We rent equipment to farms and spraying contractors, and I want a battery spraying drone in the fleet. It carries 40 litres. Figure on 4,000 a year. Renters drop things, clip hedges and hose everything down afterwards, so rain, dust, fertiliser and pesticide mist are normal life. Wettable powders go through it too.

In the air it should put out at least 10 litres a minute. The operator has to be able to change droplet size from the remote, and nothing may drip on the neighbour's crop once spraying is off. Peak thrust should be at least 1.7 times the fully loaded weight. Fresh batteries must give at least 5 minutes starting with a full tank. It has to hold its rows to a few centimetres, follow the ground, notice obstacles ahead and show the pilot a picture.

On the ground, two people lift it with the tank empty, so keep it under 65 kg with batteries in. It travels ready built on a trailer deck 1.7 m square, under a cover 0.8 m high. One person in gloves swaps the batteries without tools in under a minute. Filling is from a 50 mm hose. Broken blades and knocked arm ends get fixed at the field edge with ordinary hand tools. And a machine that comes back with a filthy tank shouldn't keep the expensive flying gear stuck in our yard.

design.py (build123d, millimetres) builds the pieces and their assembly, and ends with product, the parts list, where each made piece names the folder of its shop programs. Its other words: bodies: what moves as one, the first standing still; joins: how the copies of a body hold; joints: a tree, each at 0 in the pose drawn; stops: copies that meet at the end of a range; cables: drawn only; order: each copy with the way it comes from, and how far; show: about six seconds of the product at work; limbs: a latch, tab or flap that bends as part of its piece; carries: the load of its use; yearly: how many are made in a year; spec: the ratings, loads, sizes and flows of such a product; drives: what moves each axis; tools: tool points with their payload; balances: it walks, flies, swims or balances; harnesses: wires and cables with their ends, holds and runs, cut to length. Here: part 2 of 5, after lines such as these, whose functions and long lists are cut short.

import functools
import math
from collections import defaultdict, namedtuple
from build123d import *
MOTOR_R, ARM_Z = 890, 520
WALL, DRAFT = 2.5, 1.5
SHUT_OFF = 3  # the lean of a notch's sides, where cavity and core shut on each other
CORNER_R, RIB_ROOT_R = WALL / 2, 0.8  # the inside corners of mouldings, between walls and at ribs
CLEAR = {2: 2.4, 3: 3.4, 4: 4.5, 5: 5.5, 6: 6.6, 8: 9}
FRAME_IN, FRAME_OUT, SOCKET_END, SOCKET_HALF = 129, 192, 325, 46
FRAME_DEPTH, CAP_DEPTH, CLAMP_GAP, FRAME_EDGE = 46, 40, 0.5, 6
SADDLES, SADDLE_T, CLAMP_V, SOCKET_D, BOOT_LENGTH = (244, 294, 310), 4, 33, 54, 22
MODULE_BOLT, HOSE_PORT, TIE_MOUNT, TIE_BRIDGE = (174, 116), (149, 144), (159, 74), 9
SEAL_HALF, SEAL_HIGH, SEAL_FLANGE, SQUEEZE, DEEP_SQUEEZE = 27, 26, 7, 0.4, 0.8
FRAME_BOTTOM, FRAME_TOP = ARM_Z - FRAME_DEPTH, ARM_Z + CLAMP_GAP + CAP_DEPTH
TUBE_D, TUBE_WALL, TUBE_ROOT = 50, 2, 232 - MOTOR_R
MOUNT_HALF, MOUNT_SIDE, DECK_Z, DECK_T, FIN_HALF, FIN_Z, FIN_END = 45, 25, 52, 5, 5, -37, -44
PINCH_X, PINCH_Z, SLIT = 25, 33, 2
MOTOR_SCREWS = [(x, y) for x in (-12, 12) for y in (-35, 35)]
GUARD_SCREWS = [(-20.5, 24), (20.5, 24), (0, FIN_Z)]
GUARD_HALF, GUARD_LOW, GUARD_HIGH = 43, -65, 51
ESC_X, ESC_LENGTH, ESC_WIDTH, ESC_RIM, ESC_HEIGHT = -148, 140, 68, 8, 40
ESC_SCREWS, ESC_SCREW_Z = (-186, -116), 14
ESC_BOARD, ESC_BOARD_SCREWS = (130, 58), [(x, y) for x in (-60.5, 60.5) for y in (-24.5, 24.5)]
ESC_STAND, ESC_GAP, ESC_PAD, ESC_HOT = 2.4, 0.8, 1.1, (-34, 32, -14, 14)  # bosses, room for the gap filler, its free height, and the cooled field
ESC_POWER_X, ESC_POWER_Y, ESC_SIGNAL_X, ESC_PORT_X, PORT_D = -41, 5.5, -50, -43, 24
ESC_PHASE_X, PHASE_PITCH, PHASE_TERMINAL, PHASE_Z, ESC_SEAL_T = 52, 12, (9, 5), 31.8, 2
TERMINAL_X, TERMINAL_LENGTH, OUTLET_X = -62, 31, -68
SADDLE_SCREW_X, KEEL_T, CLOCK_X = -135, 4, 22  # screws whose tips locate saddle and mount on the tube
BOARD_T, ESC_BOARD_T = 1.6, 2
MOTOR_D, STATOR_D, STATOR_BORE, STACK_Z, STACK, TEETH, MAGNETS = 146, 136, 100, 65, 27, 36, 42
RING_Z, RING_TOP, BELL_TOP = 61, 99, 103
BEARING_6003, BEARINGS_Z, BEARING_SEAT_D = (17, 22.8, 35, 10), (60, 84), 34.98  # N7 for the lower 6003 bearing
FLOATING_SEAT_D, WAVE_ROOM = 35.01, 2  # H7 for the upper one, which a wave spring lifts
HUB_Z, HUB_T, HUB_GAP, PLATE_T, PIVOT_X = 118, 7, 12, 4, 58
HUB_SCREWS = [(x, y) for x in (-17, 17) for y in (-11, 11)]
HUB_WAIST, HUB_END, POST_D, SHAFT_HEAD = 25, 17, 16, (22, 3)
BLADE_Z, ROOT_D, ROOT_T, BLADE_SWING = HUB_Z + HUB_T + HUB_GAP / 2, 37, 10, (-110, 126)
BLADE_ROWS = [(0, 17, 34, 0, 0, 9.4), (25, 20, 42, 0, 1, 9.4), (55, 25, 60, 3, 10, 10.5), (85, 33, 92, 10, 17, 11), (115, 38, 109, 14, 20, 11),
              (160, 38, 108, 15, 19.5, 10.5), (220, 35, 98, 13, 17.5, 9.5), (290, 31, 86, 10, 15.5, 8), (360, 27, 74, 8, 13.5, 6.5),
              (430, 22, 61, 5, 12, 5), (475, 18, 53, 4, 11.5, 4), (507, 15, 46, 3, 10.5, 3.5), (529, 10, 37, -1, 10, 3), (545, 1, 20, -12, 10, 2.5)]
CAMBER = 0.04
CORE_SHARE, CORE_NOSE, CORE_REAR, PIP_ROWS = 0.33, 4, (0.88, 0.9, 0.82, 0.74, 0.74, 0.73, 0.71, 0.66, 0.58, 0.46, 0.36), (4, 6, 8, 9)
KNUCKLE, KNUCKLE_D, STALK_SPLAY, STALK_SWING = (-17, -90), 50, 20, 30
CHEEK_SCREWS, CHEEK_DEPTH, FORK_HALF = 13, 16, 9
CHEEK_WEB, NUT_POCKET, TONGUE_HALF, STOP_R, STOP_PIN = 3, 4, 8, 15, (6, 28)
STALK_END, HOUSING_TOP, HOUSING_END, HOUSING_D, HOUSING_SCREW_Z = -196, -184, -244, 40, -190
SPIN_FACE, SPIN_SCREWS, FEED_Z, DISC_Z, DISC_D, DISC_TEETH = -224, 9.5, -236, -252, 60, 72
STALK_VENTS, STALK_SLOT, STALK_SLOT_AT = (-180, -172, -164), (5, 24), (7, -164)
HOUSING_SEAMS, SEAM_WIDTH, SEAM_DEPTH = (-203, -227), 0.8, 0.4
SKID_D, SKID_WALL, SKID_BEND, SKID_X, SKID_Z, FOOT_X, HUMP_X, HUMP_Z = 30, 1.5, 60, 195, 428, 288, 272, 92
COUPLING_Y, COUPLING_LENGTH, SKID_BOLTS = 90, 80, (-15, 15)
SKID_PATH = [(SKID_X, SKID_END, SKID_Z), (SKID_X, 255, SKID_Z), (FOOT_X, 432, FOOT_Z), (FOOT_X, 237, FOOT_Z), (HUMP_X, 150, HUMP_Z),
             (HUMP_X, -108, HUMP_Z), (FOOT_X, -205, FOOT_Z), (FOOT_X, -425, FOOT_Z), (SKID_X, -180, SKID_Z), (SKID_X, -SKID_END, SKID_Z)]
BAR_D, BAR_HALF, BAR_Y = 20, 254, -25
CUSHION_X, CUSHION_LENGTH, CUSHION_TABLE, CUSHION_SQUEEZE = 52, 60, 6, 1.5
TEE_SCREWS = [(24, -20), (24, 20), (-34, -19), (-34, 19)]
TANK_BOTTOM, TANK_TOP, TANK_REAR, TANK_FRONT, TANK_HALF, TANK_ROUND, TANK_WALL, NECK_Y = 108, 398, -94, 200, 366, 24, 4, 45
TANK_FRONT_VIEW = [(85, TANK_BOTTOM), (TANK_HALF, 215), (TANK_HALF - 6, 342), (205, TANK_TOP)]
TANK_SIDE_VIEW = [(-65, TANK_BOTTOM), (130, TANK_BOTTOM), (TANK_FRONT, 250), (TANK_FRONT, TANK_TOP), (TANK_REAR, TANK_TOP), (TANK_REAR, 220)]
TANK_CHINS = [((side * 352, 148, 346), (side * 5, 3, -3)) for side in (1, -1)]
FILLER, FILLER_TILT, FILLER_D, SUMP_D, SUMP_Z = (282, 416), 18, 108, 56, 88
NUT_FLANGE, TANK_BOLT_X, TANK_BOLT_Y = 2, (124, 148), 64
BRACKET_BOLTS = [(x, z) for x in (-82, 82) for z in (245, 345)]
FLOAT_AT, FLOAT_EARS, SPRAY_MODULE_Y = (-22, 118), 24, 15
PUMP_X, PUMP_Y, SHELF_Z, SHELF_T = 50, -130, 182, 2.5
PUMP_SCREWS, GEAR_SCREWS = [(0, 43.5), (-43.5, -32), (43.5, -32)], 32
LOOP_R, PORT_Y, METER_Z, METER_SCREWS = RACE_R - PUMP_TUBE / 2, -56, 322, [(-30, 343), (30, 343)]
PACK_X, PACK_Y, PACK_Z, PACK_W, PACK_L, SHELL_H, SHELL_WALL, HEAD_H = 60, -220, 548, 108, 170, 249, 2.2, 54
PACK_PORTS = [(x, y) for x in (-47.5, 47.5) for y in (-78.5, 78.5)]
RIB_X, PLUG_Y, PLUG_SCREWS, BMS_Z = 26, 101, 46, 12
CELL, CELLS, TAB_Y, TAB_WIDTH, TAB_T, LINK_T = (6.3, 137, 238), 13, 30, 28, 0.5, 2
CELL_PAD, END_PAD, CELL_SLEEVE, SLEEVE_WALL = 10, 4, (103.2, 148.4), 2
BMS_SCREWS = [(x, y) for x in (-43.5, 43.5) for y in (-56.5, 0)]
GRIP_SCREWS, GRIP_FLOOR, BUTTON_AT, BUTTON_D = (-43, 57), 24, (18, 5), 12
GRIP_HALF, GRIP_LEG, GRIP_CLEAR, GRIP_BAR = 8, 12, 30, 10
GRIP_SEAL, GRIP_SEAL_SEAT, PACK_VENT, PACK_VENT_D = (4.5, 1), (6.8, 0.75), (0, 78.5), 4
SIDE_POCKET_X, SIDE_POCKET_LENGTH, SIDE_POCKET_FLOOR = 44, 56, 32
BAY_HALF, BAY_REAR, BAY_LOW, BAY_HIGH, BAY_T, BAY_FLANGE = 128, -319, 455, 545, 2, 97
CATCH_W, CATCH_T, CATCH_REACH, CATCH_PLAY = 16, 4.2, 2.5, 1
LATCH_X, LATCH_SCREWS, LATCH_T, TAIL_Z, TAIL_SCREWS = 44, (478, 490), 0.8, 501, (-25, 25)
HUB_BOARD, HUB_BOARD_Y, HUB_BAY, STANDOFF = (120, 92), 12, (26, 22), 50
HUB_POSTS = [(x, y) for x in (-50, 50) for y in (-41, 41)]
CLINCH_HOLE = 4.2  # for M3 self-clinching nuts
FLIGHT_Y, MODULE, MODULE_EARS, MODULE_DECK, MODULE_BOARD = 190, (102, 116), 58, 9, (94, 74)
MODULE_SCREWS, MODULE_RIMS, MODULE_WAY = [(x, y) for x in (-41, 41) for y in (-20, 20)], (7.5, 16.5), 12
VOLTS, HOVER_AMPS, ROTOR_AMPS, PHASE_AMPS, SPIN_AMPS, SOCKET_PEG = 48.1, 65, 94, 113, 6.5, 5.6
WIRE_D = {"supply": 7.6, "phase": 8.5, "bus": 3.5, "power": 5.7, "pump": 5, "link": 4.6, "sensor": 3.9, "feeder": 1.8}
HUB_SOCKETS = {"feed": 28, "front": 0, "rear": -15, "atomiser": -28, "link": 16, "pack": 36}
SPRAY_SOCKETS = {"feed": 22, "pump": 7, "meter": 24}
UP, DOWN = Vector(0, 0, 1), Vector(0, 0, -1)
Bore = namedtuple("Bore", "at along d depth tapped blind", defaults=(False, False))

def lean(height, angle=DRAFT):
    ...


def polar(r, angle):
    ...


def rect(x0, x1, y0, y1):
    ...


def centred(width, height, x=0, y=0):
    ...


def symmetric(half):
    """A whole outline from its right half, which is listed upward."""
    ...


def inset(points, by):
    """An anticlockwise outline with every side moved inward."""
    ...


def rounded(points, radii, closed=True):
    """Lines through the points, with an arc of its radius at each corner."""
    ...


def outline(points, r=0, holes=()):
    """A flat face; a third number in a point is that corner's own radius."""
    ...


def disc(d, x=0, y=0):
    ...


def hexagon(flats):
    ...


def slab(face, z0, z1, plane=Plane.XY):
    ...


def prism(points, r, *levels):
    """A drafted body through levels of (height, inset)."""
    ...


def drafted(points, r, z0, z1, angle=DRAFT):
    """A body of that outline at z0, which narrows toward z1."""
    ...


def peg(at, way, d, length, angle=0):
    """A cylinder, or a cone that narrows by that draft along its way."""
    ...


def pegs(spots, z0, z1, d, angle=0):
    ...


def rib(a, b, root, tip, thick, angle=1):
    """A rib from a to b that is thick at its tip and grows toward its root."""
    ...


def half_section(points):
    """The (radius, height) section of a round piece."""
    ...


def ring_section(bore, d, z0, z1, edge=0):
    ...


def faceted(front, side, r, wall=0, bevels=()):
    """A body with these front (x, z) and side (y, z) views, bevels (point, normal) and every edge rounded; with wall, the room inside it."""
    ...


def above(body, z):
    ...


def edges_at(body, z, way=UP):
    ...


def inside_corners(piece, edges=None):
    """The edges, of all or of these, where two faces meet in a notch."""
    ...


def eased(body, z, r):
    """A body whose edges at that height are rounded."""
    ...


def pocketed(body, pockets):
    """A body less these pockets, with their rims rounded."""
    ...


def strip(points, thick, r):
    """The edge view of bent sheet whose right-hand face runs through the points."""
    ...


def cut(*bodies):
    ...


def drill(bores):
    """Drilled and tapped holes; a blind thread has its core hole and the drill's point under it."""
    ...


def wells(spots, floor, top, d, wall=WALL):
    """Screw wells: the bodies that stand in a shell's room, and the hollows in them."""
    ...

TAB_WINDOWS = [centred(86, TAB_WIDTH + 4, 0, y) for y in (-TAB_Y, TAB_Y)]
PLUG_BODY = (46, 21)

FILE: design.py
def make_cell_lid():
    """The head's floor: it closes sleeve and jacket, holds the cells down and carries the board. The pack breathes into the jacket through a membrane on it."""
    with BuildPart() as lid:
        extrude(outline(rect(-PACK_W / 2, PACK_W / 2, -PACK_L / 2, 116), 8), amount=WALL, dir=DOWN)
        add(pegs(BMS_SCREWS, BMS_Z, -1, 6, -1))
        add([rib((-41.5, y), (41.5, y), -1, 7, 1.5) for y in {y for _, y in BMS_SCREWS} | {56.5}])
        cut(*(slab(outline(window, 2), -3, 1) for window in (*TAB_WINDOWS, inset(centred(*PLUG_BODY, 0, PLUG_Y), -0.2))))
        cut(*pegs(PACK_PORTS + PLUG_SEATS, -3, 1, CLEAR[4]), *pegs(BMS_SCREWS, BMS_Z, 1, 2.3, 0.5), *pegs([PACK_VENT], -3, 1, PACK_VENT_D))
    return lid.part


def make_tab_link():
    """It is soldered to its land and between the tabs of two neighbouring cells."""
    with BuildPart() as link:
        extrude(outline(centred(CELL[0] - TAB_T - 0.1, TAB_WIDTH), 1), amount=LINK_T)
    return link.part


def make_battery_foot():
    """The pack's floor, with a bumper round each corner of the shell."""
    plan = centred(PACK_W, PACK_L)
    with BuildPart() as foot:
        add(drafted(inset(plan, -3), 11, -3, 24, 0.6))
        cut(drafted(inset(plan, -0.2), 8, 0, 25, -0.6))
        for half, plane in ((PACK_W / 2, Plane.XZ), (PACK_L / 2, Plane.YZ)):
            cut(slab(outline(symmetric([(half - 20, -5), (half - 18, 16), (half - 10, 26)])), -100, 100, plane))
        extrude(outline(plan, 8), amount=3, dir=DOWN)
        cut(*pegs(PACK_PORTS + [(0, y) for _, y in PACK_PORTS[:2]], -4, 1, CLEAR[4]))  # the middle two drain the jacket
    return foot.part


@functools.cache
def head_body(wall=0):
    """The pack's faceted head, with four screw pockets, a pocket in each side and a trough for the grip."""
    x, y = PACK_W / 2, PACK_L / 2
    body = faceted(symmetric([(x + 0.5, -10), (x - 2, 40), (x - 15, HEAD_H)]), [(-y - 0.5, -10), (115.5, -10), (113, 40), (96, HEAD_H), (-64, HEAD_H), (2 - y, 40)], 5, wall)
    pockets = [centred(40, y1 - y0, side * 58, (y0 + y1) / 2) for side in (1, -1) for y0, y1 in ((-110, -70), (70, 135))]
    tools = [drafted(inset(p, -wall), 4 + wall, -12, 60, -2) for p in pockets]
    tools.append(drafted(inset(rect(-31, 31, -53, 65), -wall), 6 + wall, GRIP_FLOOR - wall, 60, -2))
    tools += [drafted(inset(centred(40, SIDE_POCKET_LENGTH, side * (SIDE_POCKET_X + 20)), -wall), 4 + wall, SIDE_POCKET_FLOOR - wall, 60, -2) for side in (1, -1)]
    return above(pocketed(body, [eased(tool, tool.vertices().sort_by(Axis.Z)[0].Z, CORNER_R + wall) for tool in tools]), 0)


PLUG_SEATS = [(x, PLUG_Y) for x in (-PLUG_SCREWS, PLUG_SCREWS)]
GRIP_SEATS = [(0, y) for y in GRIP_SCREWS]


def make_battery_head():
    with BuildPart() as head:
        add(head_body())
        extrude(outline(rect(-PACK_W / 2 - 4, PACK_W / 2 + 4, -PACK_L / 2 - 4, 117), 8), amount=3)
        fillet(inside_corners(head, edges_at(head, 3)), CORNER_R)
        add([drafted(rect(x - CATCH_W / 2, x + CATCH_W / 2, BAY_REAR - LATCH_T - CATCH_REACH - PACK_Y, 1 - PACK_L / 2), 1, 0, CATCH_T) for x in (PACK_X - LATCH_X, LATCH_X - PACK_X)])
        cut(head_body(WALL))
        cut(*pegs(PACK_PORTS + PLUG_SEATS, -1, 4, CLEAR[4]))
        cut(*pegs(GRIP_SEATS, GRIP_FLOOR + 1, GRIP_FLOOR - 4, CLEAR[4]), *pegs([BUTTON_AT], GRIP_FLOOR + 1, GRIP_FLOOR - 4, BUTTON_D))
    return head.part


def grip_pins(length=20):
    """The screw hole in each foot, with the seat of the O-ring that keeps the trough's water out of the head."""
    d, depth = GRIP_SEAL_SEAT
    return [hole + recess for hole, recess in zip(pegs(GRIP_SEATS, 20, 20 - length, 3.1, -0.5), pegs(GRIP_SEATS, depth, 20 - length, d, -DRAFT))]


def make_battery_grip():
    """A bow for four fingers, closed underneath and cored from both sides."""
    (y0, y1), half, top = GRIP_SCREWS, GRIP_LEG / 2, GRIP_CLEAR + GRIP_BAR
    bow = [(y0 - half, 0), (y0 + half, 0), (y0 + half, GRIP_CLEAR), (y1 - half, GRIP_CLEAR), (y1 - half, 0), (y1 + half, 0),
           (y1 + half, top - 6), (y1, top), (y0, top), (y0 - half, top - 6)]
    with BuildPart() as grip:
        add(Plane.YZ * prism(bow, 2.5, (-GRIP_HALF, 1), (1 - GRIP_HALF, 0.07), (0, 0), (GRIP_HALF - 1, 0.07), (GRIP_HALF, 1)))
        for side in (1, -1):
            cut(Plane.YZ * drafted(rect(y0, y1, GRIP_CLEAR + 3, top - 3), 1, side * GRIP_HALF, side * 1.5))
            for z0, z1, web in ((3, 19.5, 4), (22, GRIP_CLEAR + 0.5, 1.5)):
                cut(*(Plane.YZ * drafted(rect(y - half + WALL, y + half - WALL, z0, z1), 1, side * GRIP_HALF, side * web) for y in GRIP_SCREWS))
        cut(*grip_pins())
    return grip.part


def make_battery_button():
    """A plunger on a diaphragm, 0.6 over the switch."""
    low, r = BMS_Z + BOARD_T + 5.6 - GRIP_FLOOR, BUTTON_D / 2
    rim = [(r - 1.4, -3.7), (r + 1.5, -3.7), (r + 1.5, -WALL), (r + 0.2, -WALL), (r + 0.2, 0), (r + 0.7, 0), (r, 1.4)]
    with BuildPart() as button:
        revolve(half_section([(0, low), (1.8, low), (2.2, 0.6), (r - 1.5, 0.6), *rim, (0, 1.4)]), Axis.Z)
    return button.part


def make_cell_pad(plan=centred(CELL[1], CELL[2] - 10), thick=CELL_PAD, windows=()):
    """Two of them let the stack swell by a tenth."""
    with BuildPart() as pad:
        extrude(outline(plan, 4, windows), amount=thick)
    return pad.part


def make_end_pad():
    return make_cell_pad(centred(CELLS * CELL[0], CELL[2] - 10), END_PAD)


def make_top_pad():
    return make_cell_pad(inset(centred(*CELL_SLEEVE), SLEEVE_WALL + 0.1), windows=TAB_WINDOWS)


def board(plan, holes, sockets=(), slots=(), thick=BOARD_T):
    """sockets: the holes for the pegs of Micro-Fit headers."""
    with BuildPart() as plate:
        extrude(outline(plan), amount=thick)
        cut(*pegs(holes, -1, 3, 3.2), *pegs(sockets, -1, 3, 3), *(slab(outline(slot), -1, 3) for slot in slots))
    return plate.part


CELL_X = [(k - CELLS // 2) * CELL[0] for k in range(CELLS)]
BMS_PLAN = symmetric([(31, -76), (31, -62), (49, -62), (49, 62), (31, 62), (31, 110)])
TAB_SLOTS = [centred(1.2, TAB_WIDTH + 1, x, y) for x in CELL_X for y in (-TAB_Y, TAB_Y)]
HUB_PLAN = symmetric([(HUB_BOARD[0] / 2, -HUB_BOARD[1] / 2), (HUB_BOARD[0] / 2, HUB_BOARD[1] / 2), (HUB_BAY[0], HUB_BOARD[1] / 2), HUB_BAY])


def make_battery_board():
    return board(BMS_PLAN, BMS_SCREWS, slots=TAB_SLOTS)


def make_controller_board():
    return board(centred(*ESC_BOARD), ESC_BOARD_SCREWS, thick=ESC_BOARD_T)


def make_hub_board():
    x = HUB_BOARD[0] / 2 - SOCKET_PEG
    return board(HUB_PLAN, HUB_POSTS, [(x, HUB_SOCKETS["feed"]), (x, HUB_SOCKETS["atomiser"]), (-x, HUB_SOCKETS["atomiser"])])


def make_flight_board():
    return board(centred(*MODULE_BOARD), MODULE_SCREWS)


def make_spray_board():
    y = MODULE_BOARD[1] / 2 - SOCKET_PEG
    return board(centred(*MODULE_BOARD), MODULE_SCREWS, [(SPRAY_SOCKETS["feed"], y), (SPRAY_SOCKETS["pump"], -y), (-SPRAY_SOCKETS["pump"], -y)])


# ---------------------------------------------------------------- arms

def outlets(r, depth):
    """Ways out of the arm for the atomiser's hose and cable."""
    ways = [Vector(0, side, -1).normalized() for side in (1, -1)]
    return [Bore(Vector(OUTLET_X, 0, 0) + way * r, -way, PORT_D, depth) for way in ways]


TUBE_R = TUBE_D / 2
TUBE_BORES = [Bore((SADDLES[0] - MOTOR_R, 0, s * TUBE_R), (0, 0, -s), CLEAR[5], 3) for s in (1, -1)] + outlets(TUBE_R, 7)
TUBE_BORES += [Bore((ESC_X + ESC_PORT_X, 0, TUBE_R), DOWN, PORT_D, 7), *(Bore((x, 0, -TUBE_R), UP, 4.1, 3) for x in (SADDLE_SCREW_X, CLOCK_X))]


def make_arm_tube():
    with BuildPart() as tube:
        with BuildSketch(Plane.YZ.offset(TUBE_ROOT)):
            Circle(TUBE_R)
            Circle(TUBE_R - TUBE_WALL, mode=Mode.SUBTRACT)
        extrude(amount=MOUNT_HALF - TUBE_ROOT)
        drill(TUBE_BORES)
    return tube.part


ARM_SLEEVE_END, ARM_SLEEVE_WALL = SOCKET_END + BOOT_LENGTH - MOTOR_R, 1.9
ARM_SLEEVE_BORES = [Bore((SADDLES[0] - MOTOR_R, 0, s * SOCKET_D / 2), (0, 0, -s), CLEAR[5], 3) for s in (1, -1)]


def make_arm_sleeve():
    """Bonded over the arm's root, it spreads the saddles' pinch and takes their wear."""
    with BuildPart() as sleeve:
        with BuildSketch(Plane.YZ.offset(TUBE_ROOT)):
            Circle(SOCKET_D / 2)
            Circle(SOCKET_D / 2 - ARM_SLEEVE_WALL, mode=Mode.SUBTRACT)
        extrude(amount=ARM_SLEEVE_END - TUBE_ROOT)
        drill(ARM_SLEEVE_BORES)
    return sleeve.part


def make_arm_boot():
    """A collar that only sheds spray from the socket's mouth. Drawn as moulded; the sleeve stretches it."""
    bore = SOCKET_D / 2 - 1
    with BuildPart() as boot:
        revolve(half_section([(bore, 0), (32, 0), (31.9, 5, 1), (30.5, 7), (29, BOOT_LENGTH, 1), (bore, BOOT_LENGTH)]), Axis.Z)
    return boot.part


def mount_section():
    """A slit collar under the motor's deck, with ears for the pinch bolts and a fin for the stalk."""
    under = DECK_Z - DECK_T
    body = outline(symmetric([(FIN_HALF, FIN_END, 2), (FIN_HALF, 0), (MOUNT_SIDE, 0), (MOUNT_SIDE, under, 3), (43, under, 1), (43, DECK_Z, 1)]))
    ears = [outline([(side * y, z) for y, z in ((4.5, PINCH_Z + 8), (21, PINCH_Z + 8), (21, under), (4.5, under))[::side]], 2) for side in (1, -1)]
    voids = [disc(TUBE_D + 0.1), *ears, *(disc(3.3, *p) for p in GUARD_SCREWS)]
    return (body + disc(TUBE_D + 8) - voids).face()


MOUNT_BORES = [Bore((x, MOUNT_SIDE, PINCH_Z), (0, -1, 0), CLEAR[6], 2 * MOUNT_SIDE) for x in (-PINCH_X, PINCH_X)]
MOUNT_BORES += [Bore((*p, DECK_Z), DOWN, CLEAR[6], DECK_T) for p in MOTOR_SCREWS]
MOUNT_BORES += [Bore((KNUCKLE[0] + x, FIN_HALF, FIN_Z), (0, -1, 0), CLEAR[5], 2 * FIN_HALF) for x in (-CHEEK_SCREWS, CHEEK_SCREWS)]
MOUNT_BORES += [Bore((MOUNT_HALF, *p), (-1, 0, 0), 4, 12, True) for p in GUARD_SCREWS] + [Bore((CLOCK_X, 0, FIN_END), UP, 4, 0.2 - FIN_END - TUBE_R, True)]


def make_motor_mount():
    with BuildPart() as mount:
        extrude(Plane.YZ * mount_section(), amount=MOUNT_HALF, both=True)
        extrude(outline(centred(2 * MOUNT_HALF, SLIT)), amount=DECK_Z, mode=Mode.SUBTRACT)
        drill(MOUNT_BORES)
    return mount.part


@functools.cache
def guard_body(wall=0):
    """z outward from the arm's end, y up: a waisted face between two lips, with a sunk panel."""
    face = [(-80, -10, 0), (70, -10, 0), (70, 66, 0), (44, 66, 14), (22, 52, -30), (-42, 52, -30), (-58, 59, 14), (-80, 59, 0)]
    side = outline([(*p, abs(r - wall) if r else 0) for p, (_, _, r) in zip(inset(face, wall), face)])
    plan = outline(inset(rect(-GUARD_HALF, GUARD_HALF, GUARD_LOW, GUARD_HIGH), wall), 22 - wall)
    body = (Solid.extrude_taper(plan, UP * 70, DRAFT) & slab(side, -60, 60, Plane.YZ)).solid()
    rim = [e for e in body.edges() if min(v.Z for v in e.vertices()) > 20 and not plan.is_inside(Vector((e @ 0.5).X * 1.15, ((e @ 0.5).Y + 7) * 1.05 - 7, 0))]
    return pocketed(body.fillet(5 - wall, rim), [eased(drafted(inset(rect(-29, 29, -47, 33), -wall), 10 + wall, 46 - wall, 72 - wall, -5), 46 - wall, CORNER_R + wall)])


def make_guard():
    posts, hollows = wells(GUARD_SCREWS, WALL, 45, 8.4)
    with BuildPart() as guard:
        add(guard_body())
        cut(guard_body(WALL))
        add(posts)
        fillet(guard.edges(Select.NEW), RIB_ROOT_R)
        add(drafted(rect(-13, 13, -28, 26), 6, 45, 47, 20))
        cut(*hollows, *pegs(GUARD_SCREWS, -1, 4, CLEAR[4]))
    return guard.part


def arm_box(length, height, wall=0):
    """A cover that sits astride the tube."""
    view = lambda size: symmetric([(size / 2 + lean(10), -10), (size / 2 - lean(height), height)])
    return above(faceted(view(ESC_WIDTH), view(length), 4, wall).rotate(Axis.Z, 90), 0)


def esc_seat(side, x, out=0):
    """A point on a side screw's axis, so far outside the case, and the way out."""
    way = Vector(0, side * math.cos(math.radians(DRAFT)), math.sin(math.radians(DRAFT)))
    return Vector(x, side * (ESC_WIDTH / 2 - lean(ESC_SCREW_Z - ESC_RIM)), ESC_SCREW_Z) + way * out, way


def phase_notch(grow=0):
    return drafted(centred(10, 40 + 2 * grow, ESC_LENGTH / 2), 0, 33 + grow, -1, -SHUT_OFF)


def case_notches():
    return [peg((-80, 0, -ESC_RIM), (1, 0, 0), TUBE_D + 2 * (ESC_SEAL_T - SQUEEZE), 160), phase_notch()]


CASE_PAD, CASE_CEILING, LENS_X, FIN_TOP = 4, ESC_HEIGHT - WALL, -55, ESC_HEIGHT + 6
CASE_BORES = [Bore(at - Vector(ESC_X, 0, ESC_RIM), -way, 3, CASE_PAD, True) for side in (1, -1) for at, way in (esc_seat(side, x) for x in ESC_SCREWS)]
CASE_BORES += [Bore((*p, CASE_CEILING - ESC_STAND), UP, 3, ESC_STAND + WALL, True) for p in ESC_BOARD_SCREWS] + [Bore((LENS_X, 0, FIN_TOP), DOWN, 10, FIN_TOP - CASE_CEILING)]


def controller_case_casting():
    with BuildPart() as case:
        add(arm_box(ESC_LENGTH, ESC_HEIGHT))
        cut(arm_box(ESC_LENGTH, ESC_HEIGHT, WALL))
        cut(*case_notches())
        add([rib((-40, y), (62 if abs(y) < 18 else 55, y), ESC_HEIGHT - 1, FIN_TOP, 1.5, 3) for y in range(-25, 26, 5)])
        # Bosses for the board, and a pedestal behind its bridge
        add([*pegs(ESC_BOARD_SCREWS, CASE_CEILING - ESC_STAND, CASE_CEILING + 1, 6.4, -5), drafted(rect(*ESC_HOT), 2, CASE_CEILING - ESC_STAND + ESC_GAP, CASE_CEILING + 1, -8)])
        add([drafted(centred(8, CASE_PAD - 2, x - ESC_X, side * (ESC_WIDTH - CASE_PAD - 2) / 2), 0, 0, CASE_CEILING + 0.5, -0.8) for x in ESC_SCREWS for side in (1, -1)])
    return case.part


def make_controller_case():
    with BuildPart() as case:
        add(controller_case_casting())
        drill(CASE_BORES)
    return case.part


LEDGE_Z, PHASE_Y = ESC_RIM + SQUEEZE - ESC_SEAL_T, (-PHASE_PITCH, 0, PHASE_PITCH)


def phase_pins(length=6):
    return [peg((ESC_LENGTH / 2 - 3, y, PHASE_Z), (1, 0, 0), WIRE_D["phase"], length) for y in PHASE_Y]


def make_controller_seal():
    """The case's rubber floor, squeezed on the tube and the saddle's ledges. Its plug lines the tube's port."""
    half = ESC_LENGTH / 2
    arch = peg((-half, 0, 0), (1, 0, 0), TUBE_D + 2 * ESC_SEAL_T, ESC_LENGTH)
    with BuildPart() as seal:
        add([above(arch, LEDGE_Z), slab(outline(centred(ESC_LENGTH, ESC_WIDTH - 0.4), 3), LEDGE_Z, LEDGE_Z + ESC_SEAL_T)])
        add(Pos(0, 0, ESC_RIM) * phase_notch(SQUEEZE) & slab(outline(centred(100, 100)), half - 3, half, Plane.YZ))
        cut(peg((-half, 0, 0), (1, 0, 0), TUBE_D, ESC_LENGTH))
        add(peg((ESC_PORT_X, 0, 19), UP, PORT_D + SQUEEZE, 10) & arch)
        cut(*phase_pins(), *pegs([(ESC_POWER_X, y) for y in (-ESC_POWER_Y, ESC_POWER_Y)], 18, 30, WIRE_D["supply"]), *pegs([(ESC_SIGNAL_X, 0)], 18, 30, WIRE_D["bus"]))
    return seal.part


OUTLET_R = 31.9  # the saddle's sloping face


def make_outlet_grommet():
    """It lines the atomiser cable's way through tube and saddle."""
    r = PORT_D / 2
    with BuildPart() as grommet:
        revolve(half_section([(r - 1.5, 19), (r + SQUEEZE, 19), (r + SQUEEZE, OUTLET_R), (r + 2, OUTLET_R), (r + 2, OUTLET_R + 1.5), (r - 1.5, OUTLET_R + 1.5, 1)]), Axis.Z)
        cut(peg((-20, 0, 0), (1, 0, 0), TUBE_D - 2 * TUBE_WALL - 2, 40))
    return grommet.part


def make_arm_lens():
    with BuildPart() as lens:
        add(prism(centred(22, 58), 4, (0, 0), (7, 0.2), (9, 2.2)))
        cut(prism(centred(18, 54), 2, (0, 0), (6, 0.4), (7, 1.4)))
    return lens.part


def saddle_section():
    """A bed for the tube, and two legs that lie against the case's sides, with ledges under its seal."""
    x0, x1, top = ESC_WIDTH / 2, ESC_WIDTH / 2 - lean(12), ESC_RIM + 12
    knee = (x0 + lean(ESC_RIM + 8), -8)
    half = [(knee[0] - TUBE_R - knee[1], -TUBE_R), knee, (x1, top)]
    keel = outline(symmetric([(6, -TUBE_R - KEEL_T), (9, -TUBE_R - 1)]))
    ledges = [outline(centred(5, 2, side * (x0 - 1.5), LEDGE_Z - 1), 0.4) for side in (1, -1)]
    return (strip([(x, z) for x, z in reversed(half)] + [(-x, z) for x, z in half], 2, 12) + keel + ledges).face()


SADDLE_SPAN = (ESC_X - ESC_LENGTH / 2, -MOUNT_HALF - 1)
SADDLE_BORES = [Bore(at, -way, CLEAR[d], 2) for side in (1, -1) for d, places in ((3, ESC_SCREWS), (2, [TERMINAL_X])) for at, way in (esc_seat(side, x, 2) for x in places)]
SADDLE_BORES += [Bore((SADDLE_SCREW_X, 0, -TUBE_R - KEEL_T), UP, 4, KEEL_T, True), *outlets(32, 12)]


def make_controller_saddle():
    with BuildPart() as saddle:
        add(slab(saddle_section(), *SADDLE_SPAN, Plane.YZ))
        drill(SADDLE_BORES)
    return saddle.part


TERMINAL_HEIGHT = 32


def terminal_notches():
    return [peg((-20, 0, -ESC_RIM), (1, 0, 0), TUBE_D + 0.4, 40)]


def make_terminal_cover():
    with BuildPart() as cover:
        add(arm_box(TERMINAL_LENGTH, TERMINAL_HEIGHT))
        cut(arm_box(TERMINAL_LENGTH, TERMINAL_HEIGHT, WALL))
        cut(*terminal_notches(), terminal_window())
        add([rib((0, side * (ESC_WIDTH / 2 - 6.5)), (0, side * (ESC_WIDTH / 2 - 2.4)), TERMINAL_HEIGHT - 2, 2, 4.6, 0.6) for side in (1, -1)])
        cut(*terminal_pins(1), *terminal_pins(-1))
    return cover.part


def terminal_window():
    """The phase leads come in at the inner end and rise to the motor."""
    return drafted(rect(-20, 9.5, -18, 18), 2, TERMINAL_HEIGHT + 1, -1, -SHUT_OFF)


def terminal_pins(side, length=10):
    return [peg((0, side * (ESC_WIDTH / 2 - 8), ESC_SCREW_Z - ESC_RIM), (0, side, 0), 1.8, length)]


# ---------------------------------------------------------------- rotors

def sector(r0, r1, a0, a1):
    return [polar(r0, a0), polar(r1, a0), polar(r1, a1), polar(r0, a1)]


BASE_TOP, CARRIER_TOP, STOCK = BEARINGS_Z[1] + BEARING_6003[3], STACK_Z + STACK, 0.5
CLIPS_Z = (BEARINGS_Z[0] + BEARING_6003[3], BEARINGS_Z[1] - WAVE_ROOM - 1.5)
CLIP_GROOVES = (CLIPS_Z[0] - 0.1, CLIPS_Z[1])  # DIN 472, 35 x 1.5: grooves 37 x 1.6, each clip against its loaded flank


def motor_base_casting():
    floor, seat, rim, top = DECK_Z + 3, STATOR_BORE / 2, MOTOR_D / 2 - 2, BASE_TOP + STOCK
    with BuildPart() as casting:
        revolve(half_section([(17.1, DECK_Z), (rim, DECK_Z), (rim - 0.3, RING_Z - 1.5), (rim - 2.4, RING_Z - 1.5), (rim - 2.7, floor),
                              (seat + 2.3, floor, 1), (seat + 2, STACK_Z + STOCK), (seat + 0.9, STACK_Z + STOCK), (seat + 0.4, CARRIER_TOP), (seat - 2, CARRIER_TOP),
                              (seat - 2.9, floor, 1), (22.2, floor, 1), (21.2, top), (17.1, top), (16.6, (DECK_Z + top) / 2)]), Axis.Z)
        spokes = [math.degrees(math.atan2(y, x)) for x, y in MOTOR_SCREWS] + [0, 180]
        add([rib(polar(20, a), polar(seat - 1.5, a), DECK_Z + 1, 80, 2) for a in spokes])
        add(pegs(MOTOR_SCREWS, DECK_Z + 11, DECK_Z + 1, 11.5, -3))
        cut(*pegs(MOTOR_SCREWS, DECK_Z + 11, 81, 9, -3))
        vents = [sector(55.5, 66.5, a - 13, a + 13) for a in range(-135, 136, 45)] + [rect(-65, -53.6, -17, 17)]
        cut(*(drafted(vent, 3, DECK_Z - 1, floor + 1, -3) for vent in vents))
    return casting.part


def base_cuts():
    """What the lathe takes off the base: the bearing bore with its grooves, and the stator's seat."""
    r, seat = BEARING_SEAT_D / 2, STATOR_BORE / 2
    free = FLOATING_SEAT_D / 2
    bore = [(0, DECK_Z - 1), (r, DECK_Z - 1), *(p for z, over in zip(CLIP_GROOVES, (r, free)) for p in ((r, z), (r + 1, z), (r + 1, z + 1.6), (over, z + 1.6)))]
    bore += [(free, BASE_TOP - 0.5), (free + 0.5, BASE_TOP), (30, BASE_TOP), (30, BASE_TOP + 2), (0, BASE_TOP + 2)]
    return [bore, [(seat, STACK_Z), (seat + 4, STACK_Z), (seat + 4, CARRIER_TOP + 0.5), (seat - 1, CARRIER_TOP + 0.5), (seat, CARRIER_TOP - 0.5)]]


BASE_BORES = [Bore((*p, DECK_Z), UP, 6, 11, True) for p in MOTOR_SCREWS]


def make_motor_base():
    with BuildPart() as base:
        add(motor_base_casting())
        for section in base_cuts():
            revolve(half_section(section), Axis.Z, mode=Mode.SUBTRACT)
        drill(BASE_BORES)
    return base.part


BELL_SPIGOT, BELL_LOW = MOTOR_D / 2 - 2, RING_TOP - 4

def motor_bell_casting():
    rim, under, low = MOTOR_D / 2, BELL_TOP - 3, BASE_TOP - STOCK
    with BuildPart() as casting:
        revolve(half_section([(8.1, low), (11, low), (11.2, BASE_TOP + 1.5), (13.5, BASE_TOP + 1.5), (13.8, under, 1), (BELL_SPIGOT - 2.5, under, 1),
                              (BELL_SPIGOT - 2.2, BELL_LOW), (BELL_SPIGOT + 0.3, BELL_LOW), (BELL_SPIGOT + STOCK, RING_TOP - STOCK), (rim, RING_TOP - STOCK),
                              (rim - 0.2, BELL_TOP, 1), (13.2, BELL_TOP, 1), (12.6, HUB_Z + STOCK), (8.1, HUB_Z + STOCK), (7.7, BELL_TOP)]), Axis.Z)
        # Fan ribs between the vents
        add([rib(polar(46, a), polar(rim - 2.5, a), BELL_TOP - 1, BELL_TOP + 4, 2, 4) for a in range(0, 360, 20)])
        cut(*(drafted(sector(48, 66, a + 4, a + 16), 2, under - 1, BELL_TOP + 1, -3) for a in range(0, 360, 20)))
        add([rib((x * 0.55, y * 0.55), (x * 0.85, y * 0.85), BELL_TOP - 1, HUB_Z - 2, 3, 2) for x, y in HUB_SCREWS])
        add(pegs(HUB_SCREWS, HUB_Z + STOCK, BELL_TOP - 1, 11, -2))
    return casting.part


def bell_cuts():
    """What the lathe takes off the bell: the shaft's bore between two faces, and the magnet ring's spigot."""
    r = BEARING_6003[0] / 2
    bore = [(0, BASE_TOP - 2), (13, BASE_TOP - 2), (13, BASE_TOP), (r, BASE_TOP), (r, HUB_Z - 0.5), (r + 0.5, HUB_Z), (30, HUB_Z), (30, HUB_Z + 2), (0, HUB_Z + 2)]
    return [bore, [(BELL_SPIGOT - 1, BELL_LOW - 0.5), (BELL_SPIGOT + 4, BELL_LOW - 0.5), (BELL_SPIGOT + 4, RING_TOP), (BELL_SPIGOT, RING_TOP), (BELL_SPIGOT, BELL_LOW + 0.5)]]


BELL_BORES = [Bore((*p, HUB_Z), DOWN, 6, HUB_Z - BELL_TOP + 3, True) for p in HUB_SCREWS]


def make_motor_bell():
    with BuildPart() as bell:
        add(motor_bell_casting())
        for section in bell_cuts():
            revolve(half_section(section), Axis.Z, mode=Mode.SUBTRACT)
        drill(BELL_BORES)
    return bell.part


SHAFT_END, SHAFT_THREAD = BEARINGS_Z[0] + 0.5, 12
JOURNAL_D, BELL_FIT_D = 17.005, 17.04  # k5 for the 6003 bearings, and tight in the bell
SHAFT_PROFILE = [(8, SHAFT_END), (JOURNAL_D / 2, SHAFT_END + 0.5), (JOURNAL_D / 2, BASE_TOP), (BELL_FIT_D / 2, BASE_TOP + 1), (BELL_FIT_D / 2, HUB_Z),
                 (SHAFT_HEAD[0] / 2, HUB_Z), (SHAFT_HEAD[0] / 2, HUB_Z + SHAFT_HEAD[1] - 0.5), (SHAFT_HEAD[0] / 2 - 0.5, HUB_Z + SHAFT_HEAD[1])]


def make_motor_shaft():
    with BuildPart() as shaft:
        revolve(half_section([(0, SHAFT_END), *SHAFT_PROFILE, (0, HUB_Z + SHAFT_HEAD[1])]), Axis.Z)
        drill([Bore((0, 0, SHAFT_END), UP, 6, SHAFT_THREAD, True, True)])
    return shaft.part


def make_ring(bore, d, length, edge=0):
    """A washer, bush, spacer or bearing ring that stands on z = 0."""
    with BuildPart() as ring:
        revolve(ring_section(bore, d, 0, length, edge), Axis.Z)
    return ring.part


SPACER = (17.5, 22, BEARINGS_Z[1] - CLIPS_Z[0])


def make_bearing_spacer():
    return make_ring(*SPACER)


PIVOTS = [(-PIVOT_X, 0), (PIVOT_X, 0)]
SHOULDER, SHOULDER_SEAT = 20, 4.5  # the blade bolt's shoulder stops short of its seat, so that the nut sets the friction


def hub_outline(grow=0):
    """Tangents from the waist to the two round ends."""
    sine = (HUB_WAIST - HUB_END) / PIVOT_X
    x, y = (HUB_WAIST + grow) / sine, (HUB_WAIST + grow) / math.sqrt(1 - sine ** 2)
    return outline([(0, -y, HUB_WAIST + grow), (x, 0, HUB_END + grow), (0, y, HUB_WAIST + grow), (-x, 0, HUB_END + grow)])


def make_propeller_hub():
    with BuildPart() as hub:
        extrude(hub_outline(), amount=HUB_T)
        add(pegs([(0, 0)], HUB_T, HUB_T + HUB_GAP, POST_D))
        cut(*pegs(HUB_SCREWS, 0, HUB_T, CLEAR[6]), *pegs(PIVOTS, 0, HUB_T, 8.2), *pegs(PIVOTS, HUB_T - SHOULDER_SEAT, HUB_T, 10.1))
        cut(*pegs([(0, 0)], 0, SHAFT_HEAD[1] + 0.5, SHAFT_HEAD[0] + 0.1), *pegs([(0, 0)], 0, HUB_T + HUB_GAP, 6))
    return hub.part


def make_hub_plate():
    with BuildPart() as plate:
        extrude(hub_outline(), amount=PLATE_T)
        cut(*pegs(PIVOTS, 0, PLATE_T, 10.2), *pegs([(0, 0)], 0, PLATE_T, CLEAR[6]))
        cut(*pegs(HUB_SCREWS, 0, PLATE_T, 11), *pegs([(-34, 0), (34, 0)], 0, PLATE_T, 14))
    return plate.part


def blade_point(row, t, face=0, hand=1):
    """A point of a section, t of the chord behind the leading edge, on the upper (1) or lower (-1) face or the camber line."""
    x, lead, chord, high, angle, thick = row
    camber = CAMBER * chord * min(angle / 7, 1) * 4 * t * (1 - t)
    edge = 7 if x < 40 else 3 if x < 70 else 1.2
    half = edge / 2 + (thick - edge) / 2 * 3.1 * math.sqrt(t) * (1 - t) ** 1.5 if face else 0
    return Vector(x, hand * (lead - t * chord), high - t * lean(chord, angle) + camber + face * half)


BLADE_STATIONS = (0, 0.06, 0.18, 0.35, 0.55, 0.78, 1)


@functools.cache
def blade_skin(hand, core=False):
    sections = []
    for row, rear in zip(BLADE_ROWS, CORE_REAR if core else [1] * len(BLADE_ROWS)):
        nose, share = (CORE_NOSE / row[2], CORE_SHARE) if core else (0, 1)
        upper, lower = ([blade_point(row, nose + t * (rear - nose), face * share, hand) for t in BLADE_STATIONS] for face in (1, -1))
        skins = [Edge.make_spline(points, parameters=list(BLADE_STATIONS)) for points in (upper, lower)]
        sections.append(Wire([skins[0], Edge.make_line(upper[-1], lower[-1]), skins[1], Edge.make_line(lower[0], upper[0])]))
    return Solid.make_loft(sections)


def blade_eye(d, thick):
    """A disc drafted from its middle plane, with a flat for the gate."""
    r, z = d / 2, thick / 2
    body = Solid.revolve(half_section([(0, -z), (r - 0.2, -z), (r, 0), (r - 0.2, z), (0, z)]).rotate(Axis.Z, 180), 360, Axis.Z)
    return body - slab(outline([(-r - 1, -z), (0.3 - r, -z), (0.24 - r, 0), (0.3 - r, z), (-r - 1, z)]), -6, 6, Plane.XZ)


CORE_EYE, BUSH_SEAT_D = (30, 4.5), 11.92


def core_posts(hand):
    """The collar for the bush, and the pips that centre the core in the second mould."""
    posts = [(Vector(), BUSH_SEAT_D + 6), *((blade_point(BLADE_ROWS[k], 0.25, 0, hand), 4) for k in PIP_ROWS)]
    return [peg(at, UP, d, 8, 1) + peg(at, DOWN, d, 8, 1) for at, d in posts]


@functools.cache
def whole_blade(hand):
    """A solid aerofoil, a tenth of its chord thick, on a solid shank and eye: stiff enough in torsion not to flutter."""
    return (blade_skin(hand) + blade_eye(ROOT_D, ROOT_T) - pegs([(0, 0)], -ROOT_T, ROOT_T, BUSH_SEAT_D)).solid()


def make_blade_core_ccw(hand=1):
    """The first of a blade's two shots, so that neither is thick enough to sink."""
    with BuildPart() as core:
        add([blade_skin(hand, core=True), blade_eye(*CORE_EYE)])
        cut(*pegs([(0, 0)], -ROOT_T, ROOT_T, BUSH_SEAT_D + 1))
        add([post & whole_blade(hand) for post in core_posts(hand)])
    return core.part


def make_blade_core_cw():
    return make_blade_core_ccw(hand=-1)


def make_blade_ccw(hand=1):
    """The second shot, which melts onto the core."""
    with BuildPart() as blade:
        add(whole_blade(hand))
        cut(*core_posts(hand))
        cut(blade_skin(hand, core=True), blade_eye(*CORE_EYE))
    return blade.part


def make_blade_cw():
    return make_blade_ccw(hand=-1)


# ---------------------------------------------------------------- atomisers

CHEEK_SEATS = [(x, FIN_Z - KNUCKLE[1]) for x in (-CHEEK_SCREWS, CHEEK_SCREWS)]


def cheek_plan(wall=0):
    r, top = KNUCKLE_D / 2 - wall, -KNUCKLE[1] - TUBE_R - 4.2 - wall
    return outline(symmetric([(r, -r, r), (r, top, 5 - wall)]))


def make_stalk_cheek():
    """y up from the pivot, z away from the stalk's tongue. The inner cheek stands with its rim on the mount's fin."""
    with BuildPart() as cheek:
        extrude(cheek_plan(), amount=CHEEK_DEPTH, taper=1.2)
        extrude(Pos(0, 0, CHEEK_DEPTH) * cheek_plan(WALL), amount=CHEEK_WEB - CHEEK_DEPTH, taper=1.2, mode=Mode.SUBTRACT)
        add([rib((1.5 - KNUCKLE_D / 2, y), (KNUCKLE_D / 2 - 1.5, y), 2, CHEEK_DEPTH, 1.8) for y in (26, 47.5)])
        fillet(inside_corners(cheek), CORNER_R)
        add(pegs(CHEEK_SEATS, 0, -FORK_HALF, 10.5, 0.6) + pegs(CHEEK_SEATS, 0, CHEEK_DEPTH, 11.5, 0.6))
        fillet(edges_at(cheek, 0).filter_by(lambda edge: edge.is_closed), RIB_ROOT_R)
        # The pocket of an M8 nut and the seat of the stop pin
        top = CHEEK_WEB + NUT_POCKET
        extrude(Pos(0, 0, CHEEK_WEB) * hexagon(17.5), amount=NUT_POCKET, taper=1)
        fillet(edges_at(cheek, CHEEK_WEB).filter_by(lambda edge: edge.center().length < STOP_R), RIB_ROOT_R)
        extrude(Pos(0, 0, top) * hexagon(13.3), amount=-NUT_POCKET, taper=1, mode=Mode.SUBTRACT)
        add(pegs([(0, STOP_R)], 1, top, STOP_PIN[0] + 4, 1))
        cut(*pegs([(0, STOP_R)], 0, top - 1.7, STOP_PIN[0] + 0.05), *pegs([(0, 0)], -1, 4, 8.2))
        cut(*pegs(CHEEK_SEATS, 0, -FORK_HALF, 5.2, -0.6), *pegs(CHEEK_SEATS, 0, CHEEK_DEPTH, 5.2, -0.6))
    return cheek.part


STALK_BORE = [(0, -31), (11.5, -33), (13.5, -150), (18.5, -178), (18.7, STALK_END)]


def stop_track(width, z, draft):
    """The arc that the stop pin sweeps in the tongue, so wide, from the middle plane to z."""
    first, last = 90 - STALK_SPLAY, 90 - STALK_SPLAY + STALK_SWING

    def loop(r, height):
        at = lambda radius, angle, along=0: Vector(radius, along, height).rotate(Axis.Z, angle)
        points = [at(STOP_R + r, first), at(STOP_R + r, 90), at(STOP_R + r, last), at(STOP_R, last, r), at(STOP_R - r, last), at(STOP_R - r, 90), at(STOP_R - r, first), at(STOP_R, first, -r)]
        return Wire([Edge.make_three_point_arc(*(points * 2)[k:k + 3]) for k in (0, 2, 4, 6)])
    return Solid.make_loft([loop(width / 2, 0), loop(width / 2 - lean(z, draft), z)], ruled=True)


def make_stalk():
    side_on = Plane.XZ.location
    with BuildPart() as stalk:
        revolve(half_section([(0, -27), (14, -31), (16, -149), (21, -177), (21.2, STALK_END), *reversed(STALK_BORE)]), Axis.Z)
        # The tongue: a web with a hub, a rim, a walled slot for the stop pin and four ribs down to the tube. Inside
        add([side_on * slab(face, -1.5, 1.5) for face in (disc(42), outline(rect(-9.5, 9.5, -30.5, -15)))])
        for z in (TONGUE_HALF, -TONGUE_HALF):
            rim = pegs([(0, 0)], 0, z, 44, 1)[0] - pegs([(0, 0)], 0, z, 38, -1)[0]
            ribs = [rib((side * x, -31), (side * x, end), 0, z, 2.5) for side in (1, -1) for x, end in ((3.2, -5), (9.5, -18.5))]
            add([side_on * body for body in (rim, *pegs([(0, 0)], 0, z, 15, 1), *ribs, stop_track(STOP_PIN[0] + 5, z, 1))])
        fillet(inside_corners(stalk, stalk.edges().filter_by(lambda edge: (edge @ 0.5).Z > STALK_BORE[0][1])), RIB_ROOT_R)
        cut(*(side_on * stop_track(STOP_PIN[0] + 0.2, z, -0.6) for z in (TONGUE_HALF, -TONGUE_HALF)), peg((0, -FORK_HALF, 0), (0, 1, 0), 8.3, 2 * FORK_HALF))
        cut(side_on * slab(outline(centred(9, 28, 0, -52), 4), -20, 20), peg((0, -25, HOUSING_SCREW_Z), (0, 1, 0), CLEAR[3], 50))
        # Vents round the motor: three holes between two slots
        cut(*(peg((0, -25, z), (0, 1, 0), 3, 50) for z in STALK_VENTS))
        cut(*(side_on * slab(outline(centred(*STALK_SLOT, side * STALK_SLOT_AT[0], STALK_SLOT_AT[1]), 2), -25, 25) for side in (1, -1)))
    return stalk.part


SPIGOT_R, CHAMBER_Z = 18.5, SPIN_FACE - 4
HOUSING_OUTSIDE = [(SPIGOT_R - 0.5, HOUSING_TOP), (SPIGOT_R, HOUSING_TOP - 0.5), (SPIGOT_R, STALK_END), (HOUSING_D / 2, STALK_END)]
HOUSING_BORES = [Bore((0, s * SPIGOT_R, HOUSING_SCREW_Z), (0, -s, 0), 3, 4, True) for s in (1, -1)] + [Bore((0, HOUSING_D / 2, FEED_Z), (0, -1, 0), 10, 7.5, True)]
HOUSING_BORES += [Bore((x, 0, CHAMBER_Z), UP, CLEAR[3], 4) for x in (-SPIN_SCREWS, SPIN_SCREWS)]
MOTOR_ROOM_D, CHAMBER_D, SPINDLE_HOLE = 30, 28, 8


def make_atomiser_housing():
    inside = [(CHAMBER_D / 2, HOUSING_END), (CHAMBER_D / 2, CHAMBER_Z), (SPINDLE_HOLE / 2, CHAMBER_Z), (SPINDLE_HOLE / 2, SPIN_FACE), (MOTOR_ROOM_D / 2, SPIN_FACE), (MOTOR_ROOM_D / 2, HOUSING_TOP)]
    with BuildPart() as housing:
        revolve(half_section([*HOUSING_OUTSIDE, (HOUSING_D / 2, HOUSING_END), *inside]), Axis.Z)
        for z in HOUSING_SEAMS:
            revolve(ring_section(HOUSING_D - 2 * SEAM_DEPTH, HOUSING_D + 2, z, z + SEAM_WIDTH), Axis.Z, mode=Mode.SUBTRACT)
        drill(HOUSING_BORES)
    return housing.part


def d_section(d, flat):
    return (disc(d) - outline(rect(flat - d / 2, d, -d, d))).face()


def make_atomiser_disc():
    r = DISC_D / 2
    with BuildPart() as spinner:
        extrude(disc(DISC_D - 2), amount=2)
        add([rib(polar(r - 4, k * 360 / DISC_TEETH), polar(r, k * 360 / DISC_TEETH), 0, 4.5, 1) for k in range(DISC_TEETH)])
        add(pegs([(0, 0)], 1, 10, 10, 1.5))
        add([rib(polar(11, a), polar(HOUSING_D / 2, a), 1.5, 4.5, 1, 2) for a in range(0, 360, 20)])
        cut(slab(d_section(5.05, 4.55), 2, 11), *pegs([(0, 0)], -1, 3, CLEAR[2]))
    return spinner.part


# ---------------------------------------------------------------- spray module

def skid_path(side):
    return [Vector(side * x, y, z) for x, y, z in SKID_PATH]


def skid_bores(side):
    return [Bore((side * (SKID_X + SKID_D / 2), end * COUPLING_Y + y, SKID_Z), (-side, 0, 0), CLEAR[5], SKID_D) for end in (1, -1) for y in SKID_BOLTS]


def make_right_skid(side=1):
    path = skid_path(side)
    with BuildPart() as skid:
        with BuildSketch(Plane(origin=path[0], z_dir=path[1] - path[0])):
            Circle(SKID_D / 2)
            Circle(SKID_D / 2 - SKID_WALL, mode=Mode.SUBTRACT)
        sweep(path=rounded(path, [0] + [SKID_BEND] * (len(path) - 2) + [0], closed=False))
        drill(skid_bores(side))
    return skid.part


def make_left_skid():
    return make_right_skid(side=-1)


COUPLING_IN, COUPLING_OUT, HANGER_Z, HANGER_T = 162, SKID_X + 19, TANK_TOP + NUT_FLANGE, 4


def coupling_section():
    """An eye for the skid, a pad under the side frame, and a foot over the tank."""
    body = [(114, HANGER_Z, 1), (168, HANGER_Z, 4), (184, SKID_Z - 19, 4), (COUPLING_OUT, SKID_Z - 19, 14), (COUPLING_OUT, SKID_Z + 16, 14), (187, FRAME_BOTTOM, 3),
            (COUPLING_IN, FRAME_BOTTOM, 2), (COUPLING_IN, HANGER_Z + HANGER_T, 4), (114, HANGER_Z + HANGER_T, 1)]
    voids = [[(166, 405), (176, 410), (176, SKID_Z - 5), (166, SKID_Z - 5)], [(166, SKID_Z + 5), (176, SKID_Z + 5), (176, 438), (185, 447), (204, 447), (190, 464), (166, 464)]]
    return (outline(body, 2, voids) - disc(SKID_D + 0.3, SKID_X, SKID_Z)).face()


COUPLING_PITCH = MODULE_BOLT[1] - COUPLING_Y
COUPLING_BORES = [Bore((COUPLING_OUT, y, SKID_Z), (-1, 0, 0), CLEAR[5], COUPLING_OUT - COUPLING_IN) for y in SKID_BOLTS]
COUPLING_BORES += [Bore((MODULE_BOLT[0], y, FRAME_BOTTOM), DOWN, 8, 10, True) for y in (-COUPLING_PITCH, COUPLING_PITCH)]
COUPLING_BORES += [Bore((x, y, HANGER_Z), UP, CLEAR[5], HANGER_T) for x in TANK_BOLT_X for y in (-COUPLING_PITCH, COUPLING_PITCH)]


def make_coupling():
    with BuildPart() as coupling:
        extrude(Plane.XZ * coupling_section(), amount=COUPLING_LENGTH / 2, both=True)
        drill(COUPLING_BORES)
    return coupling.part


BAR_WALL, BAR_PEG = 2, -32
BAR_BORES = [Bore((side * (HUMP_X + BAR_PEG), 0, BAR_D / 2), DOWN, 5, BAR_D) for side in (1, -1)]


def make_cross_bar():
    with BuildPart() as bar:
        with BuildSketch(Plane.YZ):
            Circle(BAR_D / 2)
            Circle(BAR_D / 2 - BAR_WALL, mode=Mode.SUBTRACT)
        extrude(amount=BAR_HALF, both=True)
        drill(BAR_BORES)
    return bar.part


def cushion_section():
    """An eye for the cross bar under a hollow table, which the tank's floor presses down."""
    top = TANK_BOTTOM - HUMP_Z + CUSHION_SQUEEZE
    table = outline(symmetric([(10, -9.5), (27, top - CUSHION_TABLE, 1), (27, top, 1)]))
    hollows = [outline([(side * y, z) for y, z in ((14, 4), (20, top - CUSHION_TABLE), (8.5, top - CUSHION_TABLE))[::side]], 1) for side in (1, -1)]
    return (table + disc(BAR_D + 8) - hollows - disc(BAR_D - 1)).face()


def make_tank_cushion():
    with BuildPart() as cushion:
        extrude(Plane.YZ * cushion_section(), amount=CUSHION_LENGTH / 2, both=True)
    return cushion.part


TEE_TOP, TEE_WALL = 4.5, 3.5


def tee_beds():
    return [peg((0, -40, 0), (0, 1, 0), SKID_D, 80), peg((-60, 0, 0), (1, 0, 0), BAR_D, 60)]


def make_tee_clamp():
    """Half of the clamp between skid (along y) and cross bar."""
    with BuildPart() as clamp:
        add([slab(disc(SKID_D + 2 * TEE_WALL), -40, 40, Plane.XZ), slab(disc(BAR_D + 2 * TEE_WALL), -60, 0, Plane.YZ), slab(outline(centred(120, 80)), -20, TEE_TOP)])
        fillet(inside_corners(clamp), TEE_WALL / 2)
        add(drafted(rect(-48, 31, -29, 29), 5, CLAMP_GAP, 25), mode=Mode.INTERSECT)
        cut(*tee_beds(), *pegs(TEE_SCREWS, 0, 6, CLEAR[4], -1))
        add(pegs([(BAR_PEG, 0)], BAR_D / 2 + 0.5, BAR_D / 2 - 3, 4.85, 1))
    return clamp.part


def filler_frame(side):
    """The middle of a filler's mouth, z out of the tank."""
    return Pos(side * FILLER[0], NECK_Y, FILLER[1]) * Rot(0, side * FILLER_TILT, 0)


SUMP_FRAME = Pos(0, NECK_Y, SUMP_Z) * Rot(180, 0, 0)
NECKS = [(filler_frame(1), FILLER_D), (filler_frame(-1), FILLER_D), (SUMP_FRAME, SUMP_D)]
NECK_LIP, NECK_ROUND, NECK_LEAD, THREAD_HIGH, THREAD_Z, THREAD_SPAN, THREAD_STARTS = 9, 6, 18, 2, -12.2, 100, (10, 130, 250)
FLOAT_SEATS = [(FLOAT_AT[0] + x, FLOAT_AT[1]) for x in (-FLOAT_EARS, FLOAT_EARS)]
TANK_BOLTS = [(side * x, y) for side in (1, -1) for x in TANK_BOLT_X for y in (-TANK_BOLT_Y, TANK_BOLT_Y, MODULE_BOLT[1])]
TANK_NUTS = [((x, y, TANK_TOP), UP) for x, y in TANK_BOLTS + FLOAT_SEATS + [(-MODULE_EARS, SPRAY_MODULE_Y), (MODULE_EARS, SPRAY_MODULE_Y)]]
TANK_NUTS += [((x, TANK_REAR, z), Vector(0, -1, 0)) for x, z in BRACKET_BOLTS]
TANK_BORES = [Bore(at, -way, 8, TANK_WALL) for at, way in TANK_NUTS] + [Bore((*FLOAT_AT, TANK_TOP), DOWN, 24, TANK_WALL)]


def thread_ribs(crest, root, z, first, last):
    """A three-start thread between two angles; z is its height at angle 0."""
    section = half_section([(root, z - 2.3), (crest, z - 0.8), (crest, z + 0.8), (root, z + 2.3)]).outer_wire()
    turn = Solid.make_loft([Pos(0, 0, NECK_LEAD * a / 360) * Rot(0, 0, a) * section for a in range(first, last + 1, 4)])
    return [turn.rotate(Axis.Z, start) for start in THREAD_STARTS]


@functools.cache
def tank_body(wall=0):
    necks = [place * Solid.revolve(half_section([(0, -95), (d / 2 - wall, -95), (d / 2 - wall, -wall, NECK_ROUND - wall), (0, -wall)]), 360, Axis.Z) for place, d in NECKS]
    belly = faceted(symmetric(TANK_FRONT_VIEW), TANK_SIDE_VIEW, TANK_ROUND, wall, TANK_CHINS)
    body = (belly + necks).solid()
    return body.fillet(3 + wall, new_edges(belly, *necks, combined=body))


def tank_skin():
    return tank_body() + [place * turn for place, d in NECKS for turn in thread_ribs(d / 2 + THREAD_HIGH, d / 2 - 1, THREAD_Z, 0, THREAD_SPAN)]


def make_tank():
    with BuildPart() as tank:
        add(tank_skin())
        cut(tank_body(TANK_WALL), *(place * peg((0, 0, 1), DOWN, d - 2 * NECK_LIP, 8) for place, d in NECKS))
        drill(TANK_BORES)
    return tank.part


GASKET_T, CAP_SKIRT, CAP_PLAY, LUG_SPAN, LUG_Z, GASKET_SPIGOT = 2, 19, 0.4, (8, 24), THREAD_Z - 2.5, FILLER_D - 2 * NECK_LIP - 2
GASKET_FREE, VENT_AT, VENT_D = 3, (14, 0), 8


def cap_bore(d):
    return d / 2 + THREAD_HIGH + CAP_PLAY


def lug_windows(d):
    """The mould reaches the lugs through the top, outside the seal"""
    low = LUG_Z - GASKET_T + NECK_LEAD * sum(LUG_SPAN) / 720
    half, flare = polar(cap_bore(d), (LUG_SPAN[1] - LUG_SPAN[0]) / 2)[1] + 0.4, lean(4 - low, SHUT_OFF)
    section = half_section([(d / 2 + 0.3, low), (cap_bore(d) + 0.25, low), (cap_bore(d) + 0.45, 4), (d / 2 + 0.3 - flare, 4)])
    window = Solid.revolve(section.rotate(Axis.Z, -45), 90, Axis.Z) & slab(outline(symmetric([(half, low), (half + flare, 4)])), 0, d, Plane.YZ)
    return [window.solid().rotate(Axis.Z, start + sum(LUG_SPAN) / 2) for start in THREAD_STARTS]


def screw_cap(d, grips):
    """A cap whose three lugs run under a neck's threads; z = 0 is its ceiling."""
    r = cap_bore(d)
    revolve(half_section([(0, 0), (r, 0), (r + 0.2, -CAP_SKIRT), (r + 3.2, -CAP_SKIRT), (r + 2.9, 3, 2), (0, 3)]), Axis.Z)
    add([rib(polar(r + 1.5, a), polar(r + 3.9, a), -CAP_SKIRT, 0, 2, DRAFT) for a in range(0, 360, 360 // grips)])
    cut(*lug_windows(d))
    add(thread_ribs(d / 2 + CAP_PLAY, r + 1, LUG_Z - GASKET_T, *LUG_SPAN))


def make_filler_cap():
    with BuildPart() as cap:
        screw_cap(FILLER_D, 24)
        revolve(ring_section(GASKET_SPIGOT - 4, GASKET_SPIGOT, -2.8, 0), Axis.Z)
        cut(*pegs([VENT_AT], -1, 4, VENT_D))
    return cap.part


SUMP_PORTS = [(-11, 0), (11, 0)]
SUMP_BORES = [Bore((*p, 8), DOWN, 10, 8, True) for p in SUMP_PORTS]


def make_sump_cap():
    with BuildPart() as cap:
        screw_cap(SUMP_D, 12)
        add(pegs(SUMP_PORTS, 8, 2, 16, -2))
        drill(SUMP_BORES)
    return cap.part


def make_filler_gasket():
    return make_ring(GASKET_SPIGOT - 2, FILLER_D - 2, GASKET_FREE)


GEAR_SEATS = [polar(GEAR_SCREWS / 2, a) for a in (45, 135, 225, 315)]


def make_pump_bracket():
    web = TANK_REAR - NUT_FLANGE
    with BuildPart() as bracket:
        add(slab(strip([(PUMP_Y - 42, SHELF_Z), (web, SHELF_Z), (web, 356)], SHELF_T, 3), -93, 93, Plane.YZ))
        for x in (-PUMP_X, PUMP_X):
            cut(*(Pos(x, PUMP_Y, SHELF_Z) * hole for hole in pegs(GEAR_SEATS, -1, 4, 4.3) + pegs([(0, 0)], -1, 4, GEAR_PILOT + 0.2)))
        cut(*(peg((x, web + 1, z), (0, -1, 0), CLINCH_HOLE, 5) for x, z in METER_SCREWS))
        cut(*(peg((x, web + 1, z), (0, -1, 0), CLEAR[5], 5) for x, z in BRACKET_BOLTS))
        cut(*(slab(outline(centred(56, 120, x, 268), 8), -web - 1, -web + 4, Plane.XZ) for x in (-40, 40)))
    return bracket.part


GEAR_PILOT, SHAFT_REACH, SET_SCREW_Z = 22, -26, -18
